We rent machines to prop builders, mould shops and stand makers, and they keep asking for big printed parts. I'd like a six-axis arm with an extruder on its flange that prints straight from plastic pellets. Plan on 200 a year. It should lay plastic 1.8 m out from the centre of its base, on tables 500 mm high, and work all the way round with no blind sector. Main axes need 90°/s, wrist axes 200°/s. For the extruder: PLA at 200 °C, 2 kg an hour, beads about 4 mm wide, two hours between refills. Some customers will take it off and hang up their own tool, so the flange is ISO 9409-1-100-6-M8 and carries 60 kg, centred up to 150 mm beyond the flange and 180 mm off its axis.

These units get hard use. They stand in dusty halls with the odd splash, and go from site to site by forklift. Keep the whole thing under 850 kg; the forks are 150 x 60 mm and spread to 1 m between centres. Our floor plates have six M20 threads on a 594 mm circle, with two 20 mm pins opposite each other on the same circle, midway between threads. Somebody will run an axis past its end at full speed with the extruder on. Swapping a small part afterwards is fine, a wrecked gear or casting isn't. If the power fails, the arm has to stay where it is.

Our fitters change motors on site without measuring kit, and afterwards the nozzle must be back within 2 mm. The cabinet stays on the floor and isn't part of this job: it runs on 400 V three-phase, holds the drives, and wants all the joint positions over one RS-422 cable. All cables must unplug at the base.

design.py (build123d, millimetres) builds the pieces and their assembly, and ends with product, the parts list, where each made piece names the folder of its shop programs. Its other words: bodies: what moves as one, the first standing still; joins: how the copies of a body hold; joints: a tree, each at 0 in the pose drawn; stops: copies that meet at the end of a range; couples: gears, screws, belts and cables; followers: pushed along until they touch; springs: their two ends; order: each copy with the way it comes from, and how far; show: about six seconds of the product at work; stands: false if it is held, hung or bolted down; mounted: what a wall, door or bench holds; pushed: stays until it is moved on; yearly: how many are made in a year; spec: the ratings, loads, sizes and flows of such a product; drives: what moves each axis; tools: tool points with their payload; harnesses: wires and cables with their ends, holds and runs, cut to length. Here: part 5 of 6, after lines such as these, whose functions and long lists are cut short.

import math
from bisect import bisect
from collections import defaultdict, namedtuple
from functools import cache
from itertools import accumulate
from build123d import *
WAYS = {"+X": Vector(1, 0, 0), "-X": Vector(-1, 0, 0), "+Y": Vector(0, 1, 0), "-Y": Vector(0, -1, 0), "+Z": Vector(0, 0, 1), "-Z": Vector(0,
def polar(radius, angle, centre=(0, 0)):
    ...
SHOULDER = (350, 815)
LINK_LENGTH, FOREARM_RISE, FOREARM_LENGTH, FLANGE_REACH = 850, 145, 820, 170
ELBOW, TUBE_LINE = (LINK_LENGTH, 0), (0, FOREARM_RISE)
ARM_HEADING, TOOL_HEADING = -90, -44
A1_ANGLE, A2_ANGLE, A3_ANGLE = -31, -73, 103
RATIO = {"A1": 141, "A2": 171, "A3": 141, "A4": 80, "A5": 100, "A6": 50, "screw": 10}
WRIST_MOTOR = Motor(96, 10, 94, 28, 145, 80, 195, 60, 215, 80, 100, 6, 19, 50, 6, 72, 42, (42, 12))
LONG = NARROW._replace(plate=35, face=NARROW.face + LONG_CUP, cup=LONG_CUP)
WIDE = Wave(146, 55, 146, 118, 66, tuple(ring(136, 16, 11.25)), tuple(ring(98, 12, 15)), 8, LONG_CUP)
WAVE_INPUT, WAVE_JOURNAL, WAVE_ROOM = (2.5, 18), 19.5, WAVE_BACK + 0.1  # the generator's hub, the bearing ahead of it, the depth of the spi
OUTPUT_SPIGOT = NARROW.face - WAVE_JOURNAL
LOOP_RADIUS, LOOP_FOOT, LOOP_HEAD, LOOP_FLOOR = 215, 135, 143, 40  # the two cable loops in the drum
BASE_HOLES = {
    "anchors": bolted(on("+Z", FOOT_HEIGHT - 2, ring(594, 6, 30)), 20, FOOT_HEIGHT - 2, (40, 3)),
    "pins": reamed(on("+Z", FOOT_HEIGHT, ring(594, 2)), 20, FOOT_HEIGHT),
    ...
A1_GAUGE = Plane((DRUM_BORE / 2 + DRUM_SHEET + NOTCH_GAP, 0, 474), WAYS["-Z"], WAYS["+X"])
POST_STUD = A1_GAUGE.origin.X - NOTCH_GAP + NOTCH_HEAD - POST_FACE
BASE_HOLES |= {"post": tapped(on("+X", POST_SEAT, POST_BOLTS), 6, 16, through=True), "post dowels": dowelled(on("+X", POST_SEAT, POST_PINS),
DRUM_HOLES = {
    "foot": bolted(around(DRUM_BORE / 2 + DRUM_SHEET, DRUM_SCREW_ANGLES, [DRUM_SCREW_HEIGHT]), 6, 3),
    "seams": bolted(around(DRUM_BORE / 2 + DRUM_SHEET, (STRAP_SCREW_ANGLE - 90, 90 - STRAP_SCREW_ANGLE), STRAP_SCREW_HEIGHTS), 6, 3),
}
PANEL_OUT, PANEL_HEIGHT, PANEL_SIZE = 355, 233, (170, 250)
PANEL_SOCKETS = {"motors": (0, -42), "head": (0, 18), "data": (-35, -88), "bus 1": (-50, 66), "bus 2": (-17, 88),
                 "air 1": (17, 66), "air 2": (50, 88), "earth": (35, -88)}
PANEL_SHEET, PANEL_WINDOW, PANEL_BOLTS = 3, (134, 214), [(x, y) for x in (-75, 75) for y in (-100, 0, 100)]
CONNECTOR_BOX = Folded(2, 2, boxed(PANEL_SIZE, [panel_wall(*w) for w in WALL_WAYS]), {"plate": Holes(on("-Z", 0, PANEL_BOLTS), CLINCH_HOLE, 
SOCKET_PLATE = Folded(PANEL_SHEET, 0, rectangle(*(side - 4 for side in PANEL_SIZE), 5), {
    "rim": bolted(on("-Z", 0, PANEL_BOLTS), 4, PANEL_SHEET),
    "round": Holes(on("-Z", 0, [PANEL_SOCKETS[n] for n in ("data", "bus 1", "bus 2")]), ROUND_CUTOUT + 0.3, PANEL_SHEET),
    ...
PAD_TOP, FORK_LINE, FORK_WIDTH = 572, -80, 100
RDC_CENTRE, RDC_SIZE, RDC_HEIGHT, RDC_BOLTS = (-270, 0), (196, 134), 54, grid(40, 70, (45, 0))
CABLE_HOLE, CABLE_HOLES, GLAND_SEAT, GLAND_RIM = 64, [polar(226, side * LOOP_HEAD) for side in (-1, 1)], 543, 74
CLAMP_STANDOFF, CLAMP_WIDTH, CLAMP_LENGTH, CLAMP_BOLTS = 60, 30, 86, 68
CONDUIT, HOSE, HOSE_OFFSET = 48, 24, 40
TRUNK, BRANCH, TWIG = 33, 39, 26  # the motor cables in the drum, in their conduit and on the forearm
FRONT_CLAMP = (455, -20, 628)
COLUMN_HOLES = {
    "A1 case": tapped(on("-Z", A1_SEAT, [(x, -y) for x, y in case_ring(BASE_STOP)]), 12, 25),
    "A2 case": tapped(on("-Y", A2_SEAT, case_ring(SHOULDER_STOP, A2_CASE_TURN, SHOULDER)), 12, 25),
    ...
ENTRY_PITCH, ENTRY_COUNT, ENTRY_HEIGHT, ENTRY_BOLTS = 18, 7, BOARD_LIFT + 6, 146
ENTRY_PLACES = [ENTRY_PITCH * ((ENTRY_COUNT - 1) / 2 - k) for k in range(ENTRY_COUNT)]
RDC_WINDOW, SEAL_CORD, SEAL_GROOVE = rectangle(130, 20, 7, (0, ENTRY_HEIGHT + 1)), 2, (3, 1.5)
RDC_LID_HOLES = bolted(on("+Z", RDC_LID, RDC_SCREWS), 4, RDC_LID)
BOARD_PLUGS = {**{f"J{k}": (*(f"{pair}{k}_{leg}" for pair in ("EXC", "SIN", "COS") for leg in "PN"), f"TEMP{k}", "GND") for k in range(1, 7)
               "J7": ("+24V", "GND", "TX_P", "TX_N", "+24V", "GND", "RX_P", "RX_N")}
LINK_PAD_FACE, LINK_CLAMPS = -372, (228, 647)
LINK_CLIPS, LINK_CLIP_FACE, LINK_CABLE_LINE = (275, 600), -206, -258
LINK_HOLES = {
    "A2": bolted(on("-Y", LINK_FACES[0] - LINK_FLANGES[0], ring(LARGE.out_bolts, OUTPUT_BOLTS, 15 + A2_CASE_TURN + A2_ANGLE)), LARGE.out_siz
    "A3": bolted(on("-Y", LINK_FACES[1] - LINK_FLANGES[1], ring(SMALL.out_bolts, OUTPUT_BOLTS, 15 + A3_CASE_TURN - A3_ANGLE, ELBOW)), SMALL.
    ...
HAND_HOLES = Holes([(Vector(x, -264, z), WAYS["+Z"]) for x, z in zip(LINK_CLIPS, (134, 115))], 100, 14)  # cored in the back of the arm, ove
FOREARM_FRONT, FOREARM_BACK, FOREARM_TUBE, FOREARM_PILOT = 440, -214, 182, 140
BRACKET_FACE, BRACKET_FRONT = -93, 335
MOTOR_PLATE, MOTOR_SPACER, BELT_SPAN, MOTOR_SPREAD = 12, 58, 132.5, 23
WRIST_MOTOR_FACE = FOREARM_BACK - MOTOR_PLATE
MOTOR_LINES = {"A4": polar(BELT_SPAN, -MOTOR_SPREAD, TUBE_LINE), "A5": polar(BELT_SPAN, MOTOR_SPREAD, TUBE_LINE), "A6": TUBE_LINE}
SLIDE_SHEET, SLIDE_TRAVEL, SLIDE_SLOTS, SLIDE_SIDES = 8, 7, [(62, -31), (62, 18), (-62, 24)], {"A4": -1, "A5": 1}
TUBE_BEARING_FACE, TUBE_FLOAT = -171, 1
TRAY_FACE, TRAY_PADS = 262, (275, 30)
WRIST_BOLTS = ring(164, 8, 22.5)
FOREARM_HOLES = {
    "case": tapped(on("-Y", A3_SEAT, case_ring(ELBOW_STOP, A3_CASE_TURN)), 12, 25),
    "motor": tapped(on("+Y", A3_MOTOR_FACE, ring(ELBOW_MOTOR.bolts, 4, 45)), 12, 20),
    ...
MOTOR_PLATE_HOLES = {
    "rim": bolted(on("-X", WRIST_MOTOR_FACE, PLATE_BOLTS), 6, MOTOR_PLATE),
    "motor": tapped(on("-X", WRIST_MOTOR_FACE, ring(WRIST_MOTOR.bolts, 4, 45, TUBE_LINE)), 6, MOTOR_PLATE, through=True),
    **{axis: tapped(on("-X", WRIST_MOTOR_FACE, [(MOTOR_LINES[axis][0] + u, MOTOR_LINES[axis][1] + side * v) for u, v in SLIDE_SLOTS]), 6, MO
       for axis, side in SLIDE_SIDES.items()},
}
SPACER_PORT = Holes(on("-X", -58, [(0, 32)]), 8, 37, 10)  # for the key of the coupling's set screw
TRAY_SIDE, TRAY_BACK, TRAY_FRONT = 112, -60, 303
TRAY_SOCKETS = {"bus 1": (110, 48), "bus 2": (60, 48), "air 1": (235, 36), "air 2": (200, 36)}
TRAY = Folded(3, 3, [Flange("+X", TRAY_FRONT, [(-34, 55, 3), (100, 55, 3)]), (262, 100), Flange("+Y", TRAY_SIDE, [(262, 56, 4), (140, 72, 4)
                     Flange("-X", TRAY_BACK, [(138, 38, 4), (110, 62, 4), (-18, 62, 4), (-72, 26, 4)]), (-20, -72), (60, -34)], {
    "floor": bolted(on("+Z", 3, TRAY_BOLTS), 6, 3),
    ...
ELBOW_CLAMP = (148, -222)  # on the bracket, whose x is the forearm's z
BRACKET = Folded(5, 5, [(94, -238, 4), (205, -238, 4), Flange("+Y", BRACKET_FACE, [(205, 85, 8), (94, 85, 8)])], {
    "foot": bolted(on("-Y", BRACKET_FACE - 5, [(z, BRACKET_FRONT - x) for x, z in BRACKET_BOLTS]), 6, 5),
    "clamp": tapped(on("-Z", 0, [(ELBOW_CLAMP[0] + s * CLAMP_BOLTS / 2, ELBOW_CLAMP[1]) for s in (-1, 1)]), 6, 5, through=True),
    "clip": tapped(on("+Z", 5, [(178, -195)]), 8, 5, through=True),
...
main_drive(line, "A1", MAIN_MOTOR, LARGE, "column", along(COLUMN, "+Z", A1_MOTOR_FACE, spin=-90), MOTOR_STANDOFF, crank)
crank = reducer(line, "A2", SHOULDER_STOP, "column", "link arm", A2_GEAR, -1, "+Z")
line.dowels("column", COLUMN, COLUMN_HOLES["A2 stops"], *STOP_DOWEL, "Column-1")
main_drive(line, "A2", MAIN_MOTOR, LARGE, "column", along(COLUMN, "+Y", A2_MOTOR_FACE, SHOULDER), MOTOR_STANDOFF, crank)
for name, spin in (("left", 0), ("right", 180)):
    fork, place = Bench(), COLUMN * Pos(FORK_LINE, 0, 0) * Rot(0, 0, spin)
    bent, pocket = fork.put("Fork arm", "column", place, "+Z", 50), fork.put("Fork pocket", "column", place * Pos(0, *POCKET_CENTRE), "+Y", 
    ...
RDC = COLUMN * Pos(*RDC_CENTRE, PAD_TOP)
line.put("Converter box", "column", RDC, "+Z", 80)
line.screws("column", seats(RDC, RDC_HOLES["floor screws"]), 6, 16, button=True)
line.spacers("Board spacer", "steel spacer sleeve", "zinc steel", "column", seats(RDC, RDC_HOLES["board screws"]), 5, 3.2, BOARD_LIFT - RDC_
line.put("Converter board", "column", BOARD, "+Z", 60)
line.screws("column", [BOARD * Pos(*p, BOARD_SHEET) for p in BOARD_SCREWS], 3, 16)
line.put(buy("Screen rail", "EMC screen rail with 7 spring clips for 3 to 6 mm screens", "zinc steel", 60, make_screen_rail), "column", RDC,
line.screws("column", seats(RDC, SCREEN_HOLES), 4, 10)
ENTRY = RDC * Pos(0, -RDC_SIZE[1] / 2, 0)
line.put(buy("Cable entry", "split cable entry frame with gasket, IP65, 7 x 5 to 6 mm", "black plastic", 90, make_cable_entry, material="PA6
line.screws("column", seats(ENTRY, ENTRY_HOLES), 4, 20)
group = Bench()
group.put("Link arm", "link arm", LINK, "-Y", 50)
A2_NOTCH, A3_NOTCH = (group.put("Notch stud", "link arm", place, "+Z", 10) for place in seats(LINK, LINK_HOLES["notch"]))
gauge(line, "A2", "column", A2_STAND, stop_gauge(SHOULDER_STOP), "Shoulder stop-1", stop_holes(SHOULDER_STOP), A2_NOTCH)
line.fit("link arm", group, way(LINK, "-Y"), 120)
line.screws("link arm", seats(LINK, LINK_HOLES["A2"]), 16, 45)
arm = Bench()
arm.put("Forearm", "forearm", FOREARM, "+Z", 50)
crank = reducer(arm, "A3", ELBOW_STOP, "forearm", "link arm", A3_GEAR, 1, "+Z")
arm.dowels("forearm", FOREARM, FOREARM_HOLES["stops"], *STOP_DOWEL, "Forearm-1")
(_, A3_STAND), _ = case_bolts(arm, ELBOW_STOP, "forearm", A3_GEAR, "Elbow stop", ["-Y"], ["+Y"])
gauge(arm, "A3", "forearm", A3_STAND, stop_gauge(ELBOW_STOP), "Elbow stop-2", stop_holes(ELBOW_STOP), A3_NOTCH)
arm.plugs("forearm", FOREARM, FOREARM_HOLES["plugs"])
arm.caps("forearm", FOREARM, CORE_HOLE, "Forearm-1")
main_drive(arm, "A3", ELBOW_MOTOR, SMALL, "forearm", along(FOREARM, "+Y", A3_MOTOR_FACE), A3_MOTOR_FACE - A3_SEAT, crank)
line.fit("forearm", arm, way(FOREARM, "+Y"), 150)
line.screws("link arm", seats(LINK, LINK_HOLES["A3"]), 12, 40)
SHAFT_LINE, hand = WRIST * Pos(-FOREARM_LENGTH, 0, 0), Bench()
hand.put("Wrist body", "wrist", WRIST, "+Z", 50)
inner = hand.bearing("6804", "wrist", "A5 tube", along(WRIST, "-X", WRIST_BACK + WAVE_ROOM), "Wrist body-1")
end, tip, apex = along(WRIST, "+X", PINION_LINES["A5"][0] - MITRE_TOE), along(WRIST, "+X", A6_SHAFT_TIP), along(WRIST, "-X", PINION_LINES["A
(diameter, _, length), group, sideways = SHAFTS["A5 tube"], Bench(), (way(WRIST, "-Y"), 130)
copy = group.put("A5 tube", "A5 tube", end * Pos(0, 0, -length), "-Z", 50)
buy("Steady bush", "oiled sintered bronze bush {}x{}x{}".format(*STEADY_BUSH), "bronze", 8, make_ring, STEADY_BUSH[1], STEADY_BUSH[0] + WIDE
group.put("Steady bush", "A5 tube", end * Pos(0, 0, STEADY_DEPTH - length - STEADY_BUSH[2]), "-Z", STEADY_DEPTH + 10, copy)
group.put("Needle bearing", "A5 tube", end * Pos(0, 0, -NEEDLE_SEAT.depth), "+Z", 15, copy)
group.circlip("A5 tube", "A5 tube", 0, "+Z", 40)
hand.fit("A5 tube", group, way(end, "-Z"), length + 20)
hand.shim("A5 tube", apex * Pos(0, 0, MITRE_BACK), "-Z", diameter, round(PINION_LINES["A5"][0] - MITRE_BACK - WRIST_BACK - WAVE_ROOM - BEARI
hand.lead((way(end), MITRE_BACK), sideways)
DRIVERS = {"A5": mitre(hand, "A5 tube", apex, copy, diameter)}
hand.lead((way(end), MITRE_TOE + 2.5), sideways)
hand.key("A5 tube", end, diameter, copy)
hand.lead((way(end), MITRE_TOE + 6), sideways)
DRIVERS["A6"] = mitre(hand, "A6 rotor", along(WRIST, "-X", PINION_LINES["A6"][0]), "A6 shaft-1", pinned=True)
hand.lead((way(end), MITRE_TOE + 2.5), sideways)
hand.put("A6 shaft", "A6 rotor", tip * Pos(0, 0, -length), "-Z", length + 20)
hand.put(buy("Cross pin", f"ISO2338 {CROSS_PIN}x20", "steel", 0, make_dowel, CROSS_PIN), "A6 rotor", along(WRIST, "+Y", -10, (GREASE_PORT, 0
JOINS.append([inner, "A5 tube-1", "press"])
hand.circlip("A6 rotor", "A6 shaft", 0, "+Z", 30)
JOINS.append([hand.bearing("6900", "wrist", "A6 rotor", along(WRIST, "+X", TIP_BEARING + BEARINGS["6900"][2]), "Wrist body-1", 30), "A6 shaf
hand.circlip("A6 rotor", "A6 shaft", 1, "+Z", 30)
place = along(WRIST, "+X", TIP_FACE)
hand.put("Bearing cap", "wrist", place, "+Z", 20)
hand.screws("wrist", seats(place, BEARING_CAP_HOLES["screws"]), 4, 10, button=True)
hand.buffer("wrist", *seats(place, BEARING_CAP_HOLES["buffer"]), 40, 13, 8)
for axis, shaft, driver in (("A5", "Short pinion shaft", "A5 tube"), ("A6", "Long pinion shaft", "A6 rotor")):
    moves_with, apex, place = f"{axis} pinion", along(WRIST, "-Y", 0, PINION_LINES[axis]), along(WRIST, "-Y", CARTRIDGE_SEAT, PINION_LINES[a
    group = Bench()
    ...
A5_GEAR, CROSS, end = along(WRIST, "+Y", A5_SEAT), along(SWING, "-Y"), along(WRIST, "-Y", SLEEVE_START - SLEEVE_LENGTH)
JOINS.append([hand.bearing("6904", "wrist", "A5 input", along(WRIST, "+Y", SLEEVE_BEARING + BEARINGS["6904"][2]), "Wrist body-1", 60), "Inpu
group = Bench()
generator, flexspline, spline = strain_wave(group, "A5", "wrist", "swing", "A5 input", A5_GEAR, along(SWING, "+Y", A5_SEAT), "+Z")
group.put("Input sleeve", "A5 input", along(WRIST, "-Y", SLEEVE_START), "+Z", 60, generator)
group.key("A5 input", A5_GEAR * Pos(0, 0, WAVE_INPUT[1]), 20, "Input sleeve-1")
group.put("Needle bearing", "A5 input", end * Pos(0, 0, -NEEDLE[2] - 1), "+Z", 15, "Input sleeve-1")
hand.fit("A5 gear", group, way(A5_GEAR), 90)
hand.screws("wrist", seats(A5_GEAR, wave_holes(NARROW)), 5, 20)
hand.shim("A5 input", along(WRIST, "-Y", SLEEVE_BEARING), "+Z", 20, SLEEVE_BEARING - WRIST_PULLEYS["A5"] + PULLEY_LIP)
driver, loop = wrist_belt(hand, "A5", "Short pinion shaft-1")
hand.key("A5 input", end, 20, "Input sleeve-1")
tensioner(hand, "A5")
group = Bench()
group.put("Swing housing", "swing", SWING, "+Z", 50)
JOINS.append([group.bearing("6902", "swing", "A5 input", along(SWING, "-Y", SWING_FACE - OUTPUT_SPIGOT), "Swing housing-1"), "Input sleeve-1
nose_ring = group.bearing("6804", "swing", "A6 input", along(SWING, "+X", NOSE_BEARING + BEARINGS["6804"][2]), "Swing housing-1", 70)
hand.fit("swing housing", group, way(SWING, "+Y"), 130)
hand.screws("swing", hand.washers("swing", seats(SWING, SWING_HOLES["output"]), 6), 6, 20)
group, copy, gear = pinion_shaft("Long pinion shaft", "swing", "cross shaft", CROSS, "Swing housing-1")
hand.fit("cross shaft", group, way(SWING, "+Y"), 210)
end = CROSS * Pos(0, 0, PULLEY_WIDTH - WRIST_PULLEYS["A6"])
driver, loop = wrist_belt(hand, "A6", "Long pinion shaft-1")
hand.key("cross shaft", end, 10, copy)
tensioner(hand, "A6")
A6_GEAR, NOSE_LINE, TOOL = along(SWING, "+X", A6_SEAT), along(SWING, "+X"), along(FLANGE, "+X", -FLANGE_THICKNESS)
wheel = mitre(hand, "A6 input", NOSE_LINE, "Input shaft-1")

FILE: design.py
hand.lead((way(SWING, "+Y"), 120))
group = Bench()
generator, flexspline, spline = strain_wave(group, "A6", "swing", "head", "A6 input", A6_GEAR, along(FLANGE, "+X", A6_SEAT - FLANGE_REACH), "+Z", LONG)
spindle = Bench()
spindle.put("Input shaft", "A6 input", NOSE_LINE, "-Z", 40, generator)
spindle.key("A6 input", A6_GEAR * Pos(0, 0, WAVE_INPUT[1]), 20, "Input shaft-1")
spindle.lead((way(A6_GEAR, "+X"), 10))
spindle.key("A6 input", along(NOSE_LINE, "-Z", MITRE_TOE), 10, "Input shaft-1")
group.fit("input shaft", spindle, way(NOSE_LINE, "-Z"), 70)
hand.fit("A6 gear", group, way(NOSE_LINE), 130)
JOINS.append([nose_ring, "Input shaft-1", "press"])
hand.screws("swing", seats(A6_GEAR, wave_holes(LONG)), 5, 45)
hinge("A6 input", "swing", "A6 input", NOSE_LINE * Pos(0, 0, NOSE_BEARING + 3))
couple("A6 input", "A6", [generator, flexspline], ratio=-RATIO["A6"], unit=True)
couple("cross shaft", "A6 input", [gear, wheel], ratio=-1)
group = Bench()
group.put("Tool flange", "head", TOOL, "+Z", 30)
JOINS.append([group.bearing("6902", "head", "A6 input", along(TOOL, "-Z", -OUTPUT_SPIGOT), "Tool flange-1"), "Input shaft-1", "press"])
hand.fit("tool flange", group, way(TOOL), 30)
hand.screws("head", seats(TOOL, FLANGE_HOLES["output"]), 6, 20)
CAP = along(SWING, "+Y", CAP_FACE)
hand.put("Swing cap", "swing", CAP, "+Z", 30)
hand.screws("swing", seats(CAP, CAP_HOLES), 5, 16)
hand.put("Wrist cover", "wrist", WRIST, "-Y", 40)
hand.screws("wrist", seats(WRIST, COVER_HOLES), 5, 16)
hand.plugs("wrist", WRIST, WRIST_HOLES["oil"])  # the bevels run in grease

# A4: its gear stands the other way round, so that the circular spline turns with the wrist. It and the housing are screwed on from behind
HOUSING, A4_GEAR = along(FOREARM, "+X", FOREARM_FRONT, TUBE_LINE), along(WRIST, "-X", WRIST_BACK)
roll, group, tube_end = Bench(), Bench(), along(SHAFT_LINE, "+X", TUBE_PULLEYS["A4"] - PULLEY_WIDTH)
generator, flexspline, spline = strain_wave(roll, "A4", "wrist", "forearm", "A4 tube", A4_GEAR, along(FOREARM, "-X", FOREARM_LENGTH + WRIST_BACK, TUBE_LINE), "-Z", WIDE, 30)
group.put("A4 tube", "A4 tube", tube_end, "-Z", 50, generator)
group.key("A4 tube", tube_end * Pos(0, 0, SHAFTS["A4 tube"][2]), 30, "A4 tube-1")
roll.fit("A4 tube", group, way(A4_GEAR), 90)
hand.fit("A4 gear", roll, way(A4_GEAR), 850)
hand.screws("wrist", seats(A4_GEAR, wave_holes(WIDE)), 5, 70)
hand.put("Wrist housing", "forearm", HOUSING, "-Z", 820)
hand.screws("forearm", hand.washers("forearm", seats(HOUSING, HOUSING_HOLES["output"]), 8), 8, 40)
buy("Tube seal", "radial shaft seal DIN 3760 A {}x{}x{} FKM".format(*TUBE_SEAL), "black rubber", 8, make_tube_seal, material="rubber FKM")
hand.put("Tube seal", "forearm", HOUSING * Pos(0, 0, HOUSING_FLOOR), "-Z", 720, "Wrist housing-1")
hinge("A4 tube", "forearm", "A4 tube", along(SHAFT_LINE, "-X", TUBE_BEARING_FACE + 3))
couple("A4 tube", "A4", [generator, spline], ratio=-(RATIO["A4"] + 1), unit=True)
line.fit("wrist", hand, way(WRIST, "+X"), 900)
for place, (x, y) in zip(seats(HOUSING, HOUSING_HOLES["forearm"]), WRIST_BOLTS):  # A4 has no belt yet, and is turned by hand until the key passes the belt case
    line.screws("forearm", [place], 8, 55)
    line.lead((way(place), 95), (way(HOUSING, (x, y, 0)), 60))
line.plugs("forearm", HOUSING, HOUSING_HOLES["plugs"])
gauge(line, "A4", "wrist", WRIST, WRIST_GAUGES["A4"], "Wrist body-1", WRIST_HOLES, notch(line, "forearm", HOUSING, HOUSING_HOLES["notch"]), "A4 gauge")
gauge(line, "A5", "wrist", WRIST, WRIST_GAUGES["A5"], "Wrist body-1", WRIST_HOLES, notch(line, "swing", SWING, SWING_HOLES["notch"]), "A5 gauge")
gauge(line, "A6", "swing", SWING, WRIST_GAUGES["A6"], "Swing housing-1", SWING_HOLES, notch(line, "head", TOOL, FLANGE_HOLES["notch"]))

# The three wrist motors behind the elbow
inner = line.bearing("6806", "forearm", "A4 tube", along(SHAFT_LINE, "-X", TUBE_BEARING_FACE), None, 80)
JOINS.append([inner, "A4 tube-1", "glue"])
PULLEYS, BELTS = {}, {}
for axis, bore in (("A4", 30), ("A5", 20)):
    place = along(SHAFT_LINE, "-X", TUBE_PULLEYS[axis])
    PULLEYS[axis] = line.pulley(bore, f"{axis} tube", place, "+Z", 70)
    line.key(f"{axis} tube", place * Pos(0, 0, PULLEY_WIDTH), bore, f"{axis} tube-1")
    BELTS[axis] = belt(line, "forearm", FOREARM, "-X", TUBE_PULLEYS[axis], TUBE_LINE, MOTOR_LINES[axis])
    if axis == "A4":
        JOINS.append([line.bearing("6904", "A4 tube", "A5 tube", place * Pos(0, 0, pulley_blank(bore).outer[-1][1]), PULLEYS[axis], 60), "A5 tube-1", "press"])
end = along(SHAFT_LINE, "-X", A6_SHAFT_END)
line.coupling("Shaft coupling", "A6 rotor", end * Pos(0, 0, -18), 30)
line.key("A6 rotor", end, 10, "A6 shaft-1")
line.put("Motor plate", "forearm", FOREARM, "-X", 80)
line.screws("forearm", seats(FOREARM, MOTOR_PLATE_HOLES["rim"]), 6, 25)
for axis, side in SLIDE_SIDES.items():
    group, place = Bench(), along(FOREARM, "-X", WRIST_MOTOR_FACE - SLIDE_SHEET, MOTOR_LINES[axis], 90)
    group.put("Motor slide", "forearm", along(place, "-Z") if side > 0 else place * Pos(0, 0, -SLIDE_SHEET), "+Z", 20)
    servomotor(group, axis, WRIST_MOTOR, "forearm", place)
    group.screws("forearm", seats(place, motor_holes(WRIST_MOTOR)), 6, 16)
    pulley = group.pulley(19, f"{axis} rotor", along(place, "-Z", WRIST_MOTOR_FACE - SLIDE_SHEET - TUBE_PULLEYS[axis] + PULLEY_WIDTH + PULLEY_LIP), "+Z", 50)
    line.fit(f"{axis} motor", group, way(place), 80)
    couple(f"{axis} rotor", f"{axis} tube", [pulley, PULLEYS[axis]], belt=BELTS[axis])
    line.screws("forearm", line.washers("forearm", [mouth * Pos(0, 0, SLIDE_SHEET) for mouth in seats(FOREARM, MOTOR_PLATE_HOLES[axis])], 6), 6, 20)
place = along(FOREARM, "-X", WRIST_MOTOR_FACE, TUBE_LINE)
line.put("Motor spacer", "forearm", place, "+Z", 60)
port, = seats(place, SPACER_PORT)
place *= Pos(0, 0, MOTOR_SPACER)
servomotor(line, "A6", WRIST_MOTOR, "forearm", place * Rot(0, 0, 180), "wrist")
PLACES["Wrist motor rotor"][-1] = along(SHAFT_LINE, "-X", WRIST_MOTOR_FACE - MOTOR_SPACER)
line.screws("forearm", seats(place, motor_holes(WRIST_MOTOR)), 6, 80)
line.put(set_screw(8, 8), "forearm", port, "+Z", 15)
line.caps("forearm", FOREARM, FOREARM_HOLES["windows"]._replace(depth=12), "Forearm-1")

# Extruder
MOUNT, BEARING_TOP = along(FLANGE, "+X"), THRUST_FACE + 2 * BEARINGS["7202"][2]
group = Bench()
group.put("Adapter", "head", MOUNT, "+Z", 50)
group.put(buy("Dowel", "ISO2338 8x20", "steel", 0, make_dowel, 8), "head", MOUNT * Pos(*FLANGE_PIN, -10), "-Z", 15, "Adapter-1")
line.fit("adapter", group, way(MOUNT), 30)
line.screws("head", seats(MOUNT, ADAPTER_HOLES["flange"]), 8, 40)
line.screws("head", seats(MOUNT, ADAPTER_HOLES["rim"]), 4, 6, button=True)
line.screws("head", seats(MOUNT, ADAPTER_HOLES["face"]), 5, 8, bright=True)
line.dowels("head", MOUNT, ADAPTER_HOLES["dowel"], *HEAD_DOWEL, "Adapter-1")
line.put("Head plate", "head", HEAD, "+X", 30)
line.screws("head", seats(HEAD, HEAD_PLATE_HOLES["adapter screws"]), 8, 20)
head, spindle = Bench(), Bench()
head.put("Feed housing", "head", HEAD, "+Z", 50)
head.dowels("head", HEAD, BLOCK_HOLES["dowels"], *HEAD_DOWEL, "Feed housing-1")
head.put("Feed bush", "head", HEAD, "-Z", 80, "Feed housing-1")
head.put("Thermal break", "head", HEAD, "-Z", 20)
head.spacers("Steatite bush", "steatite spacer bush", "white ceramic", "head", [along(HEAD, "-Z", BREAK_POCKET[3], p) for p in BARREL_BOLTS], *STEATITE, STEATITE_BUSH, material="ceramic")
head.put("Barrel", "head", HEAD, "-Z", 20)
for place in head.spacers("Steatite washer", "steatite washer", "white ceramic", "head", seats(HEAD, BARREL_HOLES), *STEATITE, STEATITE_WASHER, material="ceramic"):
    head.put(buy("Stainless screw M6x40", "ISO4762 M6x40", "stainless steel", 0, make_cap_screw, 6, 40, material="stainless steel 304"), "head", place, "+Z", 42)
spindle.put("Bearing lantern", "head", HEAD, "+Z", 50)
rings = [spindle.bearing("7202", "head", "screw", along(HEAD, "-Z", BEARING_TOP - k * BEARINGS["7202"][2]), "Bearing lantern-1", 30) for k in (1, 2)]
spindle.put("Extruder screw", "screw", HEAD, "-Z", 70)
JOINS.extend([inner, "Extruder screw-1", "press"] for inner in rings)
end = along(HEAD, "+Z", SCREW_SPAN[1])
spindle.coupling("Screw coupling", "screw", end * Pos(0, 0, -SCREW_KEY.length), 70)
spindle.key("screw", end, SCREW_SHANK, "Extruder screw-1")
head.fit("screw", spindle, way(HEAD), 380)
head.screws("head", seats(HEAD, LANTERN_HOLES["block"]), 6, 60)
GEAR_FACE = along(HEAD, "+Z", LANTERN_TOP)
STEPPER_FACE, name = GEAR_FACE * Pos(0, 0, GEARBOX_LENGTH), "planetary gearbox 10:1 for NEMA 34, 50 Nm"
case, carrier, sun = head.unit([(buy("Gearbox case", name, DARK_ALLOY, 1900, make_gearbox_case, threads=threads(GEARBOX_THREADS)), "head", GEAR_FACE),
                                (buy("Gearbox carrier", name, "steel", 600, make_gearbox_carrier), "screw", GEAR_FACE),
                                (buy("Gearbox sun", name, "steel", 30, make_gearbox_sun), "screw rotor", GEAR_FACE)], way(HEAD), 60)
head.screws("head", seats(GEAR_FACE, GEARBOX_HOLES), 5, 20)
ENCODER_SEAT = STEPPER_FACE * Pos(0, 0, STEPPER_LENGTH) * Rot(0, 0, -30)
name = "closed-loop stepper motor NEMA 34, 80 V 6 A, 3 mH, 8.5 Nm, with 1000-line encoder"
stator, rotor, _ = head.unit([(buy("Stepper stator", name, BLACK, 2900, make_stepper_stator), "head", STEPPER_FACE),
                              (buy("Stepper rotor", name, "steel", 1200, make_stepper_rotor), "screw rotor", STEPPER_FACE),
                              (buy("Stepper encoder", name, "black plastic", 80, make_stepper_encoder), "head", ENCODER_SEAT)], way(HEAD), 50)
head.screws("head", seats(STEPPER_FACE, GEARBOX_HOLES), 5, 20)
JOINS.append([sun, rotor, "press"])  # the gearbox's own clamping hub grips the motor's shaft
hinge("screw", "head", "screw", along(HEAD, "+Z", BEARING_TOP - 10))
hinge("screw rotor", "head", "screw rotor", STEPPER_FACE * Pos(0, 0, 6))
couple("screw rotor", "screw", [sun, carrier], ratio=RATIO["screw"], unit=True)
buy("Band heater", "mica band heater 230 V 350 W, 45x70, with Pt1000 sensor, thermal cut-out, closed terminal cap and fitted PTFE leads", "stainless steel", 220, make_band_heater,
    material="stainless steel 304", threads=threads(HEATER_THREADS))
HEATER_PLACES = [along(HEAD, "+Z", z, spin=HEATER_TURN) for z in HEATERS[::-1]]
for place in HEATER_PLACES:
    JOINS.append([head.put("Band heater", "head", place, "-Z", 160), "Barrel-1", "clamp"])
    head.screws("head", seats(place, HEATER_HOLES), 5, 25)
head.put("Nozzle", "head", HEAD * Pos(0, 0, BARREL_END), "-Z", 20)
line.fit("extruder", head, way(HEAD, "+X"), 60)
line.screws("head", seats(HEAD, HEAD_PLATE_HOLES["block screws"]), 8, 30)
line.put("Feed chute", "head", HEAD, "-Y", 60)
line.screws("head", line.washers("head", seats(HEAD, CHUTE_HOLES), 5), 5, 20)
FAN_SEAT = HEAD * Plane((FAN_CENTRE[0], -BLOCK / 2 - FAN_STANDOFF - FAN_SHEET, FAN_CENTRE[1]), WAYS["+X"], WAYS["+Y"]).location
line.spacers("Fan spacer", "steel spacer sleeve", "zinc steel", "head", seats(HEAD, BLOCK_HOLES["fan"]), 8, 4.3, FAN_STANDOFF)
group = Bench()
group.clinch_nuts("head", FAN_SEAT, FAN_PLATE.holes["fan"], group.put("Fan plate", "head", FAN_SEAT, "-Z", 60))
line.fit("fan plate", group, way(FAN_SEAT, "-Z"), 60)
line.screws("head", seats(FAN_SEAT, FAN_PLATE.holes["block"]), 4, 30, button=True)
FAN_FACE, name = along(FAN_SEAT, "-Z"), "axial fan 120x38 with brushless motor, 24 V 6 W, metal frame with guard"
fan_frame, fan_rotor = line.unit([(buy("Fan frame", name, "grey paint", 300, make_fan_frame), "head", FAN_FACE), (buy("Fan rotor", name, "black plastic", 90, make_fan_rotor), "fan", FAN_FACE)], way(FAN_FACE), 40)
line.screws("head", seats(FAN_FACE, FAN_HOLES), 4, 45)
hinge("fan", "head", "fan", FAN_FACE * Pos(0, 0, 20))
JOINS.append([line.put("Hopper", "head", HEAD * Pos(*HOPPER_LINE), "+Z", 40), "Feed chute-1", "clamp"])
line.screws("head", seats(HEAD, COLLAR_HOLE), 4, 16)
line.nuts("head", seats(HEAD, COLLAR_HOLE), COLLAR_HOLE.depth, 4)
group, STAY_SEAT = Bench(), along(HEAD, "-Z", STAY_TOP)
group.put("Hopper stay", "head", STAY_SEAT, "-Z", 30)
group.put("Hopper lid", "head", along(HEAD, "-Z", LID_SEAT, HOPPER_LINE), "+Z", 30)
group.screws("head", seats(STAY_SEAT, HOPPER_STAY.holes["lid"]), 4, 12, button=True)
group.nuts("head", seats(STAY_SEAT, HOPPER_STAY.holes["lid"]), STAY_SHEET + 1, 4)
line.fit("hopper stay", group, way(HEAD), 60)
line.screws("head", seats(STAY_SEAT, HOPPER_STAY.holes["plate"]), 6, 16)
line.caps("head", STAY_SEAT, HOPPER_STAY.holes["filler"], "Hopper stay-1")
line.put(buy("Terminal box", "earthed metal distribution box 250 V with a 4 A fuse and sockets for heaters, stepper, encoder and fan", "grey paint", 380, make_terminal_box), "head", HEAD, "+X", 60)
_, BOX_SCREW = line.screws("head", seats(HEAD, HEAD_BOX_HOLES), 5, 16)
line.put("Cable guard", "head", HEAD, "+X", 50)
line.screws("head", seats(HEAD, GUARD_HOLES), 4, 40, button=True)

# Dress pack
TRAY_SEAT, BRACKET_SEAT = FOREARM * Pos(0, 0, TRAY_FACE), along(FOREARM, "-X", BRACKET_FRONT)
line.put("Supply tray", "forearm", TRAY_SEAT, "+Z", 60)

line.screws("forearm", seats(TRAY_SEAT, TRAY.holes["floor"]), 6, 16)
line.screws("forearm", seats(TRAY_SEAT, TRAY.holes["front"]), 4, 6, button=True)  # they keep spare threads clean, as do those round the adapter
for name, centre in TRAY_SOCKETS.items():
    place = along(TRAY_SEAT, "-Y", TRAY_SIDE - TRAY.t, centre)
    SOCKETS["tray " + name] = (panel_fitting(line, "forearm", place, TRAY.t, "air" in name), place)
line.put("Dress bracket", "forearm", BRACKET_SEAT, "-Y", 40)
line.screws("forearm", seats(BRACKET_SEAT, BRACKET.holes["foot"]), 6, 16)
for name, moves_with, place in (
        *((name, "link arm", LINK * Plane((x, LINK_PAD_FACE - CLAMP_STANDOFF, 0), WAYS["-Y"], WAYS["+X"]).location) for name, x in zip(("lower", "upper"), LINK_CLAMPS)),
        ("elbow", "forearm", BRACKET_SEAT * Plane((*ELBOW_CLAMP, -CLAMP_STANDOFF), WAYS["-Z"], WAYS["+Y"]).location)):
    HOLDS[name], HOLDS[name + " eye"] = clamp(line, moves_with, place, {"lower": "Clamp liner", "elbow": "Conduit cuff"}.get(name))
line.nuts("forearm", seats(BRACKET_SEAT, BRACKET.holes["clamp"]), BRACKET.t, 6, thin=True)

# Clips and glands
for k, (name, side, bore) in enumerate((("trunk", -1, BRANCH), ("dress", 1, CONDUIT))):
    HOLDS[name + " foot"] = clip(line, "base", BASE, *BASE_HOLES["clips"].places[k], (*polar(1, side * (LOOP_FOOT - 90)), 0), TRUNK, 50)
    place = along(COLUMN, "+Z", GLAND_SEAT, CABLE_HOLES[k])
    gland = line.put(buy(f"Gland {bore}", f"split rubber conduit bush {bore} / {CABLE_HOLE}", "black rubber", 50, make_gland, bore, material="rubber"), "column", place, "+Z", 60, "Column-1")
    HOLDS[name + " gland"] = {"by": gland, "at": point(place, 0, 0, -11), "along": way(place)}
    HOLDS[name + " fork"] = clip(line, "column", COLUMN * Pos(FORK_LINE, 0, 0) * Rot(0, 0, 90 - 90 * side), *FORK_CLIP.places[0], (*polar(1, 35 * side), 0), bore, 67)
HOLDS["post"] = clip(line, "column", COLUMN, *COLUMN_HOLES["post"].places[0], WAYS["+Y"], 16, 90)
for name, x in zip(("link foot", "link head"), LINK_CLIPS):
    HOLDS[name] = clip(line, "link arm", LINK, (x, LINK_CLIP_FACE, 0), WAYS["-Y"], WAYS["+X"], BRANCH, LINK_CLIP_FACE - LINK_CABLE_LINE, stud=False)
    line.lead((way(LINK, "-Y"), 20), (way(LINK), 180))
line.screws("link arm", seats(LINK, LINK_HOLES["clips"]), 8, 40)
HOLDS["bracket"] = clip(line, "forearm", BRACKET_SEAT, *BRACKET.holes["clip"].places[0], (0.4, 0.9, 0), TWIG, 45)
line.nuts("forearm", seats(BRACKET_SEAT, BRACKET.holes["clip"]), BRACKET.t, 8, thin=True)
for name, hole, place, *sizes in zip(("tray", "arch"), TRAY.holes["clips"].places, seats(TRAY_SEAT, TRAY.holes["clips"]), (WAYS["+Y"], (0.6, 0, -0.8)), (TWIG, HOSE), (80, 90), (True, True), (0, 45)):
    HOLDS[name] = clip(line, "forearm", TRAY_SEAT, *hole, *sizes)
    line.nuts("forearm", [place], TRAY.t, 8, travel=40)
HOLDS["head"] = clip(line, "head", HEAD, *LANTERN_HOLES["clip"].places[0], (2, 0, -1), HOSE, 90)
group, place = Bench(), HEAD * across("Y", BLOCK / 2 + TAIL_SHEET).location
group.put("Conduit stay", "head", place, "-Z", 30)
HOLDS["tail"] = clip(group, "head", HEAD, (TAIL_LINE, BLOCK / 2 + TAIL_SHEET, TAIL_HEIGHT), WAYS["+Y"], WAYS["-X"], TAIL_CONDUIT, 30, lining="silicone-lined")
group.nuts("head", seats(place, CONDUIT_STAY.holes["clip"]), TAIL_SHEET, 8, thin=True)
line.fit("conduit stay", group, way(place, "-Z"), 40)
line.screws("head", seats(place, CONDUIT_STAY.holes["foot"]), 5, 12)
HOLDS["belt case"] = clip(line, "forearm", FOREARM, *FOREARM_HOLES["clip"].places[0], WAYS["-Z"], TWIG, 45)
EARTHS = {}  # each casting's screw and the face under its lug; the seats are spot-faced and masked
for name, moves_with, frame, hole, length in (("base", "base", BASE, BASE_HOLES["earth"], 12), ("column", "column", COLUMN, COLUMN_HOLES["earth"], 12),
                                              ("link", "link arm", LINK, LINK_HOLES["earth"], 12), ("arm", "forearm", BRACKET_SEAT, BRACKET.holes["earth"], 8)):
    faces = line.washers(moves_with, seats(frame, hole), hole.d, serrated=True)
    EARTHS[name] = (*line.screws(moves_with, faces, hole.d, length), *faces)
EARTH_SCREW = EARTHS["arm"][0]

# Drum and connector box
rear, group, PANEL = Bench(), Bench(), along(BASE, "+X", -PANEL_OUT, (0, PANEL_HEIGHT))
box = group.put("Connector box", "base", PANEL, "-Z", 50)
group.clinch_nuts("base", PANEL, CONNECTOR_BOX.holes["plate"], box)
JOINS.append([rear.put("Drum rear", "base", BASE * Rot(0, 0, 180), "+X", 50), box, "weld"])  # TIG stitches
rear.fit("connector box", group, way(PANEL, "-Z"), 50)
for spin in (90, -90):
    rear.put("Seam strap", "base", BASE * Rot(0, 0, spin), "-X", 20)
rear.screws("base", seats(BASE * Rot(0, 0, 180), DRUM_HOLES["seams"]), 6, 8, button=True)
line.fit("rear half of the drum", rear, way(BASE, "-X"), 350)
line.screws("base", seats(BASE * Rot(0, 0, 180), DRUM_HOLES["foot"]), 6, 12, button=True)
group, PLATE = Bench(), PANEL * Pos(0, 0, -PANEL_SHEET)
group.clinch_nuts("base", PLATE, SOCKET_PLATE.holes["heavy"], group.put("Socket plate", "base", PLATE, "-Z", 50))
for name, centre in PANEL_SOCKETS.items():
    place = along(PLATE, "-Z", 0, centre, 90)
    if name in ("motors", "head"):
        SOCKETS[name] = (group.put("Heavy socket", "base", place, "+Z", 20), place)
        group.screws("base", seats(place, HEAVY_HOLES), 4, 12)
    elif name == "earth":
        group.screws("base", group.washers("base", [place], 5, serrated=True), 5, 12)
        EARTHS["box"] = (*group.nuts("base", [place], PANEL_SHEET, 5, travel=20), along(place, "-Z", -PANEL_SHEET))
    else:
        SOCKETS[name] = (panel_fitting(group, "base", place, PANEL_SHEET, "air" in name), place)
line.fit("socket plate", group, way(PLATE, "-Z"), 60)
line.screws("base", seats(PLATE, SOCKET_PLATE.holes["rim"]), 4, 10, button=True)
line.put("Drum front", "base", BASE, "+X", 350)
line.screws("base", seats(BASE, DRUM_HOLES["foot"]), 6, 12, button=True)
line.screws("base", seats(BASE, DRUM_HOLES["seams"]), 6, 8, button=True)
HOLDS["front"], HOLDS["front eye"] = clamp(line, "column", COLUMN * Plane((*FRONT_CLAMP[:2], FRONT_CLAMP[2] - CLAMP_STANDOFF), WAYS["-Z"], WAYS["-Y"]).location)
LID = RDC * Pos(0, 0, RDC_HEIGHT)
line.put(buy("Lid seal", "NBR sealing ring 190 x 2", "black rubber", 2, make_lid_seal, material="rubber"), "column", LID * Pos(0, 0, -SEAL_GROOVE[1]), "+Z", 20)
line.put("Converter lid", "column", LID, "+Z", 40)
line.screws("column", seats(LID, RDC_LID_HOLES), 4, 12, button=True)
line.caps("link arm", LINK, HAND_HOLES, "Link arm-1")
gauge(line, "A1", "column", COLUMN, A1_GAUGE, "Column-1", COLUMN_HOLES, A1_NOTCH)


# Wiring. The servo drives, the brake outputs, the stop circuit and the extruder's control stand in cabinets of their own.
#   400 V three-phase from six servo drives: motor socket, one cable to each motor; the drives limit the lasting current (A1 10 A, A2 14 A, A3 7 A, A4 to A6 4 A).
#   24 V from the brake outputs, 1 A each, in the same cables; a stop cuts the drives and lets the brakes close.
#   24 V 0.5 A and RS-422: data socket to J7 of the converter, which feeds each resolver with 4 V 30 mA from a bridge of its own, and reads it and its thermistor, on J1 to J6.
#   The screens of these seven cables end in the metal shells of their round plugs and on the converter's rail.
#   Head socket to three plugs on the terminal box: 230 V from two solid-state relays (heaters, 1.5 A each; 630 V power plug, whose earth mates first),
#   80 V 6 A from the stepper driver, and 24 V 0.25 A (fan) with the encoder (5 V 0.1 A from that driver) and the Pt1000 sensors, to which the copper cores add half a degree.
#   At 800 rpm the stepper gives 6 N m before its losses, and the screw's 35 N m ask 3.7. The driver closes the loop on the encoder,
#   limits the torque to the gearbox's 50 N m, and stops the arm when the screw lags.
#   Earth: from the leading contact of the motor socket to the connector box, the base, the column, the link arm and the forearm; the head has its own core.
def through(frame, *points):
    return [point(frame, *p) for p in points]


def end_at(copy, kind, frame, at, out, **more):
    return {**({"on": copy} if copy else {}), "by": kind, "at": point(frame, *at), "out": way(frame, out), **more}


def breakout(frame, at, heading):
    return {"at": point(frame, *at), "along": way(frame, heading)}


def covered(cover, *via):
    return {"via": list(via), "cover": cover}


def motor_end(axis, socket):
    housing, _, _, place, motor = MOTORS[axis]
    mouth, out = motor_sockets(motor)[socket]
    return end_at(housing, f"M{17 if motor is WRIST_MOTOR else 23} {8 if socket else 6}", place, mouth, tuple(out), keyed="by insert, length and label")


def panel_end(name, kind, depth, **more):
    socket, place = SOCKETS[name]
    return end_at("Socket plate-1", kind, place, (0, 0, -depth), "-Z", drawn=socket, fitted_in_place=True, keyed="by coding pins", **more)


def earth_end(name, size, frame, out):
    screw, face = EARTHS[name]
    return {**end_at(screw, f"ring M{size}", frame, (0, 0, 0), out), "at": point(face, 0, 0, 0), "row": way(face)}


def cores(nets, amps, first=1, colours=("white", "brown", "green", "yellow", "grey", "pink", "blue", "red")):
    return [[net, str(first + k), str(k + 1), "green-yellow" if net == "PE" else colours[k % len(colours)], load] for k, (net, load) in enumerate(zip(nets, amps))]


def power_cable(k, area, amps):
    nets = [*(f"{phase}{k}" for phase in "UVW"), "PE", f"BRAKE{k}+", f"BRAKE{k}-"]
    return {"kind": f"6x{area} screened robot cable 600 V", "from": "motors", "to": f"A{k} power", "cores": cores(nets, (amps, amps, amps, 0, 1, 1), 6 * k - 5, ["black"])}


def signal_cable(plug, to):
    return {"kind": "8x0.14 screened robot cable, twisted pairs", "from": plug, "to": to, "cores": cores(BOARD_PLUGS[plug], [0.25 if to == "data" else 0.05] * 8)}


def holds(*names):
    return {name: HOLDS[name] for name in names}


BOARD_ENDS = {plug: {"board": "Converter board-1", "ref": plug, "keyed": "each lies behind its own hole of the entry"} for plug in BOARD_PLUGS}
for plug, x in zip(BOARD_PLUGS, ENTRY_PLACES):
    HOLDS[plug + " entry"] = {"by": "Cable entry-1", "at": point(ENTRY, x, -6, ENTRY_HEIGHT), "along": way(ENTRY, "-Y")}
BRANCH_COVER, DRESS_COVER, HOSE_COVER = "conduit 29", "conduit 35", "conduit 17"
SHARED_PLUGS = list(BOARD_PLUGS)[1:]
EARTH_CHAIN = ["motors.PE", *(f"{name} earth.1" for name in ("box", "base", "column", "link", "arm"))]


def drum_loop(name, side, length):
    """Along the floor, up in a U and back to the column's gland: the U rolls at half the speed of A1."""
    points = ((100, 88), (60, 88), (32, 125), (21, 215), (32, 305), (60, 345), (100, 356), (131, 412))  # angle, height
    return covered("braid", name + " foot", length, *through(BASE, *((*polar(LOOP_RADIUS, side * a + A1_ANGLE * k / 8), z) for k, (a, z) in enumerate(points, 1))), name + " gland")


def tail(name, length, side, height):
    """From the socket plate to its clip, with a bight in the drum that lets the plate come out by 150 mm."""
    return [name, length, *through(BASE, (-215, side * 15, height), (-225, side * 60, 100)), "trunk foot" if side < 0 else "dress foot"]


MOTOR_HARNESS = {
    "name": "Motor cables", "after": EARTH_SCREW,
    "ends": {"motors": panel_end("motors", "heavy-duty 40", 8, amps=16), "data": panel_end("data", "M23 8", 12), **{plug: BOARD_ENDS[plug] for plug in SHARED_PLUGS},
             **{f"{axis} power": motor_end(axis, 0) for axis in MOTORS}, **{f"{axis} resolver": motor_end(axis, 1) for axis in MOTORS if axis != "A1"},
             **{f"{name} earth": earth_end(name, *leaves) for name, *leaves in (("box", 5, PANEL, (0, 1, 0.35)), ("base", 6, BASE, (0, -1, 0.35)), ("column", 6, COLUMN, (-0.6, -1, 0.35)),
                                                                          ("link", 6, LINK, (0.3, -0.5, -1)), ("arm", 5, BRACKET_SEAT, "+Y"))}},
    "holds": holds("trunk foot", "trunk gland", "trunk fork", "post", "link foot", "link head", "bracket", "tray", "belt case", *(plug + " entry" for plug in SHARED_PLUGS)),
    "runs": [covered("braid", *tail("motors", 465, -1, 190)), tail("data", 480, -1, 160), drum_loop("trunk", -1, 1130),
             covered(BRANCH_COVER, "trunk gland", 211, "trunk fork"),
             ["trunk gland", 425, *through(COLUMN, (-190, -125, 720), (-175, -95, 835)), "A1 power"],
             ["trunk gland", 245, "post"], ["trunk gland", 170, *through(COLUMN, (-168, -118, 605)), "column earth"],
             ["bracket", 195, *through(BRACKET_SEAT, (170, -135, 40), (118, -135, 16)), "arm earth"],
             ["trunk foot", 510, "box earth"], ["trunk foot", 150, "base earth"], ["link foot", 310, *through(LINK, (130, -232, 15)), "link earth"],
             ["J2 entry", 325, *through(COLUMN, (-234, -135, 620), (-205, -130, 685)), "post"],
             *(["post", length, *through(COLUMN, (-90, 130, 720), (70, y, 840)), f"A2 {what}"] for what, y, length in (("power", 265, 615), ("resolver", 280, 630))),
             *([plug, 39, plug + " entry"] for plug in SHARED_PLUGS), *([plug + " entry", length, "trunk fork"] for plug, length in zip(SHARED_PLUGS[1:], (265, 280, 295, 300))),
             ["J7 entry", 395, *through(COLUMN, (-315, -150, 625), (-265, -175, 680), (-200, -150, 655)), "trunk gland"],
             covered(BRANCH_COVER, "trunk fork", 800, *through(COLUMN, (60, -305, 700), (190, -345, 765), (300, -335, 815)), *through(LINK, (100, -268, 0)), "link foot"),
             covered(BRANCH_COVER, "link foot", LINK_CLIPS[1] - LINK_CLIPS[0] + 2, "link head"),
             covered("braid", "link head", 800, *through(LINK, (750, -268, 0), (835, -335, 0)), *through(FOREARM, (60, -425, 40), (190, -405, 105), (270, -300, 140)), "bracket"),
             covered("braid", "bracket", 585, *through(FOREARM, (240, -110, 225), (140, -80, 235), (-30, -80, 240), (-115, -30, 278)), "tray"),
             covered("braid", "tray", 272, *through(FOREARM, (-155, 190, 270)), "belt case"),
             ["belt case", 140, "A3 power"], ["belt case", 145, "A3 resolver"],
             *(["belt case", length, *through(FOREARM, (-250, 275, 70), (-410, 305, z), (-493, 250, z)), name]
               for name, z, length in (("A4 power", 108, 530), ("A4 resolver", 78, 520), ("A5 power", 190, 575), ("A5 resolver", 160, 560))),
             *(["belt case", length, *through(FOREARM, (-250, 235, 50), (-420, 150 + y, 25), (-540, 70 + y, 60)), name] for name, y, length in (("A6 power", 15, 618), ("A6 resolver", -15, 632)))],
    "cables": [*(power_cable(k, *size) for k, size in enumerate([(2.5, 10), (4, 14), (1.5, 7)] + [(0.75, 4)] * 3, 1)),
               *(signal_cable(f"J{k}", f"A{k} resolver") for k in range(2, 7)), signal_cable("J7", "data")],
    "wires": [["PE", start, end, "4 mm2 flex green-yellow"] for start, end in zip(EARTH_CHAIN, EARTH_CHAIN[1:])]}
RESOLVER_HARNESS = {
    "name": "A1 resolver cable", "after": EARTH_SCREW, "ends": {"J1": BOARD_ENDS["J1"], "A1 resolver": motor_end("A1", 1)}, "holds": holds("J1 entry"),
    "runs": [["J1", 39, "J1 entry", 510, *through(COLUMN, (-225, -150, 640), (-245, -130, 800), (-180, -90, 900)), "A1 resolver"]], "cables": [signal_cable("J1", "A1 resolver")]}

HEATER_NETS, STEPPER_NETS = ("HEAT1", "HEAT2", "N", "PE"), ("A+", "A-", "B+", "B-")
SENSOR_NETS, BUS_NETS = ("FAN+", "FAN-", "PT1_A", "PT1_B", "PT2_A", "PT2_B", "PT3_A", "PT3_B"), ("TD_P", "TD_N", "RD_P", "RD_N")
ENCODER_NETS, ENCODER_AMPS, STEPPER_AMPS = ("ENC_5V", "ENC_0V", "ENC_A_P", "ENC_A_N", "ENC_B_P", "ENC_B_N"), [0.1] * 2 + [0.02] * 4, [6] * 4
# The conduit slides and turns in the upper holder of the link arm. The head's hose comes from above into a clip that takes its pull off the plugs, and is no longer than the wrist's range needs
DRESS_HARNESS = {
    "name": "Dress pack", "after": EARTH_SCREW,
    "ends": {"supply": panel_end("head", "heavy-duty 40", 8, amps=16),
             **{name: end_at("Terminal box-1", f"M{size} {poles}", HEAD, mouth, "+Y", exit=way(HEAD, (-1, 0, 0.2))) for (name, (size, mouth)), poles in zip(HEAD_SOCKETS.items(), (6, 4, 17))},
             **{f"bus {k}": panel_end(f"bus {k}", "M23 4", 12) for k in (1, 2)},
             **{name: end_at(copy, "M23 4", place, (0, 0, 16), "+Z", keyed="by insert") for name, (copy, place) in SOCKETS.items() if name.startswith("tray bus")},
             **{name: end_at(copy, "fitting", place, (0, 0, 16 if "tray" in name else -16), "+Z" if "tray" in name else "-Z") for name, (copy, place) in SOCKETS.items() if "air" in name}},
    "holds": {**holds("dress foot", "dress gland", "dress fork", "lower", "lower eye", "upper eye", "elbow", "arch", "head"),
              **{name: {**HOLDS[name], "after": HOLDS[name]["by"]} for name in ("front", "front eye")}, "split": breakout(COLUMN, (290, 255, 590), (0.85, -0.45, -0.25))},
    "runs": [*(tail(name, length, 1, height) for name, length, height in (("supply", 460, 190), ("bus 1", 465, 150), ("bus 2", 485, 170), ("air 1", 490, 205), ("air 2", 510, 230))), drum_loop("dress", 1, 1230),
             covered(DRESS_COVER, "dress gland", 211, "dress fork"),
             covered(DRESS_COVER, "dress fork", 413, *through(COLUMN, (100, 290, 645)), "split"),
             covered(DRESS_COVER, "split", 345, *through(COLUMN, (420, 130, 570)), "front"),
             covered(DRESS_COVER, "front", 800, *through(COLUMN, (452, -142, 572), (442, -255, 582), (422, -347, 624), (400, -409, 690), (385, -436, 794), (385, -440, 907)), "lower"),
             covered(DRESS_COVER, "lower", 1240, *through(LINK, (440, -432, 0), (600, -432, 0), (647, -432, 0), (765, -462, 0)), *through(FOREARM, (75, -515, -20), (230, -510, 55), (350, -425, 120)), "elbow"),
             *(["elbow", 440 + d, *through(FOREARM, (385, -135, 160 + d), (345 - d, -85, 232), (285 - 2 * d, -50, 288)), f"tray air {k}"] for k, d in ((1, 0), (2, 14))),
             *(["elbow", 480 + d, *through(FOREARM, (370, -135, 185), (310, -85, 260), (200 - d, -65, 305)), f"tray bus {k}"] for k, d in ((1, 0), (2, 50))),
             covered(HOSE_COVER, "split", 355, *through(COLUMN, (420, 130, 535)), "front eye"),
             covered(HOSE_COVER, "front eye", 865, *through(COLUMN, (432, -250, 552), (382, -368, 624)), *through(LINK, (-100, -445, 10), (100, -470, 10)), "lower eye"),
             covered(HOSE_COVER, "lower eye", LINK_CLAMPS[1] - LINK_CLAMPS[0] + 1, "upper eye"),
             covered(HOSE_COVER, "upper eye", 1175, *through(LINK, (780, -515, 20)),
                     *through(FOREARM, (60, -490, 45), (140, -390, 150), (160, -290, 250), (140, -220, 330), (115, -150, 395), (95, -60, 420), (92, 20, 408), (112, 100, 365)), "arch"),
             covered(HOSE_COVER, "arch", 1610, *through(HEAD, (-390, 580, 330), (-300, 610, 110), (-250, 460, 0), (-220, 280, 75), (-135, 160, 135)), "head"),
             *(["head", length, name] for name, length in zip(HEAD_SOCKETS, (180, 150, 130)))],
    "cables": [*({"kind": kind, "from": "supply", "to": plug, "cores": [[net, *(["PE"] * 2 if net == "PE" else pins), colour, amps] for net, *pins, colour, amps in cores(*wires)]}
                 for plug, kind, *wires in (("mains", "4x0.75 robot cable 600 V", HEATER_NETS, (1.5, 1.5, 3, 0), 1, ("brown", "black", "blue")),
                                            ("stepper", "4x0.75 screened robot cable", STEPPER_NETS, STEPPER_AMPS, 11),
                                            ("signals", "14x0.14 screened robot cable, twisted pairs", SENSOR_NETS + ENCODER_NETS, [0.25] * 2 + [0] * 6 + ENCODER_AMPS, 27))),
               *({"kind": "4x0.75 screened robot cable, green", "from": f"bus {k}", "to": f"tray bus {k}", "cores": cores([f"BUS{k}_{net}" for net in BUS_NETS], [0.05] * 4)} for k in (1, 2)),
               *({"kind": "blue PU hose", "d": 12, "from": f"air {k}", "to": f"tray air {k}"} for k in (1, 2))]}

HEATER_LOOP = HEAD * Plane((0, -15, 0), OUTLET.x_dir).location
MOUTH = HEAD * OUTLET.location * Pos(OUTLET_BEND, 0, 0) * Rot(0, OUTLET_TURN, 0) * Pos(-OUTLET_BEND, 0, 0)
HEATER_WIRES = (("HEAT{}", "0.75 mm2 PTFE brown", 1.5), ("N", "0.75 mm2 PTFE blue", 1.5), ("PE", "0.75 mm2 PTFE green-yellow", 0), ("PT{}_A", "AWG24 PTFE red", 0), ("PT{}_B", "AWG24 PTFE white", 0))
PROBE_PLUG = (155, 0, -55)  # the melt probe hangs free, and is held into the bead by hand

HEAD_HARNESSES = [
    {"name": "Heater leads",
     "ends": {"box": end_at("Terminal box-1", "lead", MOUTH, (0, 0, 0), "+Z", pitch=1), "probe": end_at(None, "M17 2", HEATER_LOOP, PROBE_PLUG, "+Z", mates="Melt probe.plug", body="head"),
              **{f"heater {k}": end_at(f"Band heater-{k}", "lead", place, (-HEATER_OUTLET, 0, HEATER_LENGTH / 2), "-X") for k, place in enumerate(HEATER_PLACES, 1)}},
     "holds": holds("tail"),
     "runs": [covered("conduit 14", "box", 545, *through(HEATER_LOOP, (200, 5, 10), (232, 10, -85), (210, 15, -192), (157, 25, -245), (85, 55, -270)), "tail"),
              *(covered("grey sleeve", "tail", 215, *through(HEAD, *((x, y, TAIL_HEIGHT + side * z) for x, y, z in ((-55, 73, 22), (-25, 78, 45), (30, 75, 42)))), f"heater {k}") for k, side in ((1, 1), (2, -1))),
              covered("sleeve", "box", 80, "probe")],
     "wires": [*([net.format(k), f"box.{5 * k + pin - 5}", f"heater {k}.{pin}", wire, amps] for k in (1, 2) for pin, (net, wire, amps) in enumerate(HEATER_WIRES, 1)),
               *([net.format(3), f"box.{10 + pin}", f"probe.{pin}", wire] for pin, (net, wire, _) in enumerate(HEATER_WIRES[3:], 1))]},
    {"name": "Melt probe",
     "ends": {"plug": end_at(None, "M17 2", HEATER_LOOP, PROBE_PLUG, "-Z", mates="Heater leads.probe", body="head"), "tip": end_at(None, "open", HEATER_LOOP, (180, 0, -158), (-1, 0, 1), body="head")},
     "runs": [["plug", 65, "tip"]], "wires": [[net, f"plug.{pin}", f"tip.{pin}", "AWG20 PTFE black"] for pin, net in enumerate(SENSOR_NETS[-2:], 1)]},
    {"name": "Stepper cable", "after": BOX_SCREW,
     "ends": {"motor": end_at("Stepper stator-1", "lead", STEPPER_FACE, (0, STEPPER / 2 + 6, STEPPER_LENGTH - 36), "-Z"), "box": end_at("Terminal box-1", "M12 power 4", HEAD, (54, -8, 20), "+Z")},
     "runs": [["motor", 290, *through(HEAD, (28, 58, 258), (57, 30, 205), (54, -8, 150)), "box"]], "cables": [{"kind": "4x0.75 cable", "from": "box", "to": "motor", "cores": cores(STEPPER_NETS, STEPPER_AMPS)}]},
    {"name": "Encoder cable", "after": BOX_SCREW,
     "ends": {"encoder": end_at("Stepper encoder-1", "lead", ENCODER_SEAT, (ENCODER / 2 + 8, 0, ENCODER_LENGTH / 2), "+X"),
              "box": end_at("Terminal box-1", "M8 6", HEAD, (74, -8, 20), "+Z")},
     "runs": [["encoder", 338, *through(HEAD, (63, -38, 320), (58, -28, 215), (62, -8, 110)), "box"]],
     "cables": [{"kind": "6x0.14 screened cable, twisted pairs", "from": "box", "to": "encoder", "cores": cores(ENCODER_NETS, ENCODER_AMPS)}]},
    {"name": "Fan lead",
     "ends": {"fan": end_at("Fan frame-1", "lead", HEAD, (70, -70, FAN_CENTRE[1] + FAN / 2), "+Z"), "box": end_at("Terminal box-1", "screw", HEAD, (62, -24, -10), "-Y")},
     "runs": [covered("sleeve", "fan", 70, "box")], "wires": [["FAN+", "box.1", "fan.1", "AWG24 red", 0.25], ["FAN-", "box.2", "fan.2", "AWG24 black", 0.25]]},
]
HARNESSES = [MOTOR_HARNESS, RESOLVER_HARNESS, DRESS_HARNESS, *HEAD_HARNESSES]


def reach(dx, dy, dz, heading=TOOL_HEADING):
    """Joint values that move the nozzle by so much."""
    centre = HEAD.position + Vector(dx, dy, dz) - Vector(*polar(FLANGE_REACH + HEAD_REACH, heading))
    arm_heading = math.degrees(math.atan2(centre.Y, centre.X))
    out, up, forearm = math.hypot(centre.X, centre.Y) - SHOULDER[0], centre.Z - SHOULDER[1], math.hypot(FOREARM_LENGTH, FOREARM_RISE)
    bend = math.acos((out ** 2 + up ** 2 - LINK_LENGTH ** 2 - forearm ** 2) / (2 * LINK_LENGTH * forearm))
    a2 = -math.degrees(math.atan2(up, out) + math.atan2(forearm * math.sin(bend), LINK_LENGTH + forearm * math.cos(bend)))
    a3 = math.degrees(bend + math.atan2(FOREARM_RISE, FOREARM_LENGTH))
    angles = (A1_ANGLE + arm_heading - ARM_HEADING, a2, a3, *wrist_angles(a2 + a3, heading - arm_heading))
    return {axis: round(angle - POSE[axis], 1) for axis, angle in zip(POSE, angles)}


SHOW = [{"move": reach(650, 350, 300, TOOL_HEADING + 10), "seconds": 1.2}, {"move": {"screw": 720, "fan": 1440}, "seconds": 0.6}, {"move": reach(0, 0, 0), "seconds": 1.2}]
for k in range(1, 13):
    x, y = polar(1, 30 * k)
    SHOW.append({"move": {**reach(330 * (x - 1), 230 * y, 0), "screw": 720 + 120 * k, "fan": 1440 + 360 * k}, "seconds": 0.3, "steady": True})

IRON, CAST_ALLOY, ALLOY, SHEET, MILD, SHAFT_STEEL, TOUGH = ("ductile iron", "aluminium A356", "aluminium 6061-T6", "steel DC01", "mild steel S235", "steel C45", "alloy steel 42CrMo4")
MADE = {
    "Base frame": (IRON, ORANGE), "Drum front": (SHEET, BLACK), "Drum rear": (SHEET, BLACK), "Seam strap": (MILD, BLACK), "Connector box": (SHEET, BLACK),
    "Column": (IRON, ORANGE), "Fork arm": ("structural steel S355", BLACK), "Fork pocket": (MILD, BLACK), "Fork stop": (MILD, BLACK), "Converter box": (ALLOY, BLACK), "Converter lid": (SHEET, BLACK),
    "Converter board": ("FR4", "green plastic"), "Shoulder stop": (IRON, ORANGE), "Elbow stop": (IRON, ORANGE), "Base stop": (IRON, ORANGE), "Drag ring": (IRON, DARK_STEEL),
    "Socket plate": (SHEET, BLACK), **{name: (MILD, DARK_STEEL) for name in ("Gauge holder", "Long gauge holder", "Notch post", "Conduit stay")},
    **{name: ("stainless steel 303", "stainless steel") for name in ("Gauge cartridge", "Feeler pin", "Notch stud", "Long notch stud")},
    "Link arm": (IRON, ORANGE), "Clamp saddle": ("acetal (POM)", "black plastic"), "Clamp cap": ("acetal (POM)", "black plastic"),
    "Forearm": (CAST_ALLOY, ORANGE), "Motor plate": (ALLOY, ORANGE), "Motor slide": (MILD, DARK_STEEL), "Motor spacer": (ALLOY, ORANGE),
    "Bearing cap": (SHAFT_STEEL, DARK_STEEL), "Supply tray": (SHEET, BLACK), "Dress bracket": (MILD, GREY),
    **{name: ("hardened shaft steel", "steel") for name in SHAFTS}, **{name: (SHAFT_STEEL, "steel") for name in ("Input sleeve", "Input shaft", "Pinion cartridge")},
    **{f"Pulley {bore}": ("aluminium 7075-T6", "aluminium") for bore in (10, 19, 20, 30)}, "Large pulley": ("aluminium 7075-T6", "aluminium"),
    "Wrist housing": (ALLOY, ORANGE), "Wrist body": (CAST_ALLOY, ORANGE), "Wrist cover": (CAST_ALLOY, ORANGE), "Swing housing": (CAST_ALLOY, ORANGE), "Swing cap": (ALLOY, ORANGE),
    "Tool flange": (TOUGH, DARK_STEEL), "Adapter": (ALLOY, DARK_ALLOY), "Head plate": (ALLOY, DARK_ALLOY), "Feed housing": (ALLOY, DARK_ALLOY), "Bearing lantern": (ALLOY, DARK_ALLOY),
    **{name: (TOUGH, "steel") for name in ("Extruder screw", "Barrel", "Feed bush")},  # hardened and ground
    "Thermal break": ("stainless steel 303", "stainless steel"), "Nozzle": (TOUGH, DARK_STEEL), "Fan plate": (SHEET, "grey paint"),
    "Feed chute": (CAST_ALLOY, BLACK), "Cable guard": ("ASA", "black plastic"), "Hopper": ("PET", "clear"), "Hopper lid": ("aluminium 1050-H14", BLACK), "Hopper stay": (MILD, BLACK),
}


def copies(piece, shape):
    return [place * shape for place in PLACES[piece]]


@cache
def modelled(make, sizes):
    return make(*sizes)


def bought(piece):
    return copies(piece, modelled(*SHAPES[piece]))


if __name__ == "__main__":
    assembly = Compound(children=[
        PLACES["Base frame"][0] * make_base_frame(),  # Base frame-1
        PLACES["Drag ring"][0] * make_drag_ring(),  # Drag ring-1
        PLACES["Column"][0] * make_column(),  # Column-1
        *bought("A1 reducer case"),  # A1 reducer case
        *bought("A1 reducer carrier"),  # A1 reducer carrier
        *bought("A1 crankshaft"),  # A1 crankshaft
        *bought("A1 cycloid disc"),  # A1 cycloid disc
        *bought("A1 main bearing"),  # A1 main bearing
        *bought("A1 shaft seal"),  # A1 shaft seal
        *bought("Oil plug"),  # Oil plug
        *bought("Dowel 16x60"),  # Dowel 16x60
        *bought("Cap screw M12x40"),  # Cap screw M12x40
        PLACES["Base stop"][0] * make_base_stop(),  # Base stop-1
        *bought("Cap screw M12x50"),  # Cap screw M12x50
        *bought("Buffer 45x60"),  # Buffer 45x60
        *bought("Cap screw M16x80"),  # Cap screw M16x80
        *bought("Dowel 6x20"),  # Dowel 6x20
        PLACES["Notch post"][0] * make_notch_post(),  # Notch post-1
        *bought("Cap screw M6x16"),  # Cap screw M6x16
        PLACES["Long notch stud"][0] * make_notch_stud(POST_STUD),  # Long notch stud-1
        *bought("Hole cap 40"),  # Hole cap 40
        *bought("Main motor housing"),  # Main motor housing
        *bought("Main motor rotor"),  # Main motor rotor
        *bought("Main motor stator"),  # Main motor stator
        *bought("Main motor brake"),  # Main motor brake
        *bought("Main motor resolver"),  # Main motor resolver
        *bought("Main motor bearing"),  # Main motor bearing
        *bought("A1 input pinion"),  # A1 input pinion
        *bought("Set screw M6x8"),  # Set screw M6x8
        *bought("Cap screw M12x35"),  # Cap screw M12x35
        *bought("A2 reducer case"),  # A2 reducer case
        *bought("A2 reducer carrier"),  # A2 reducer carrier
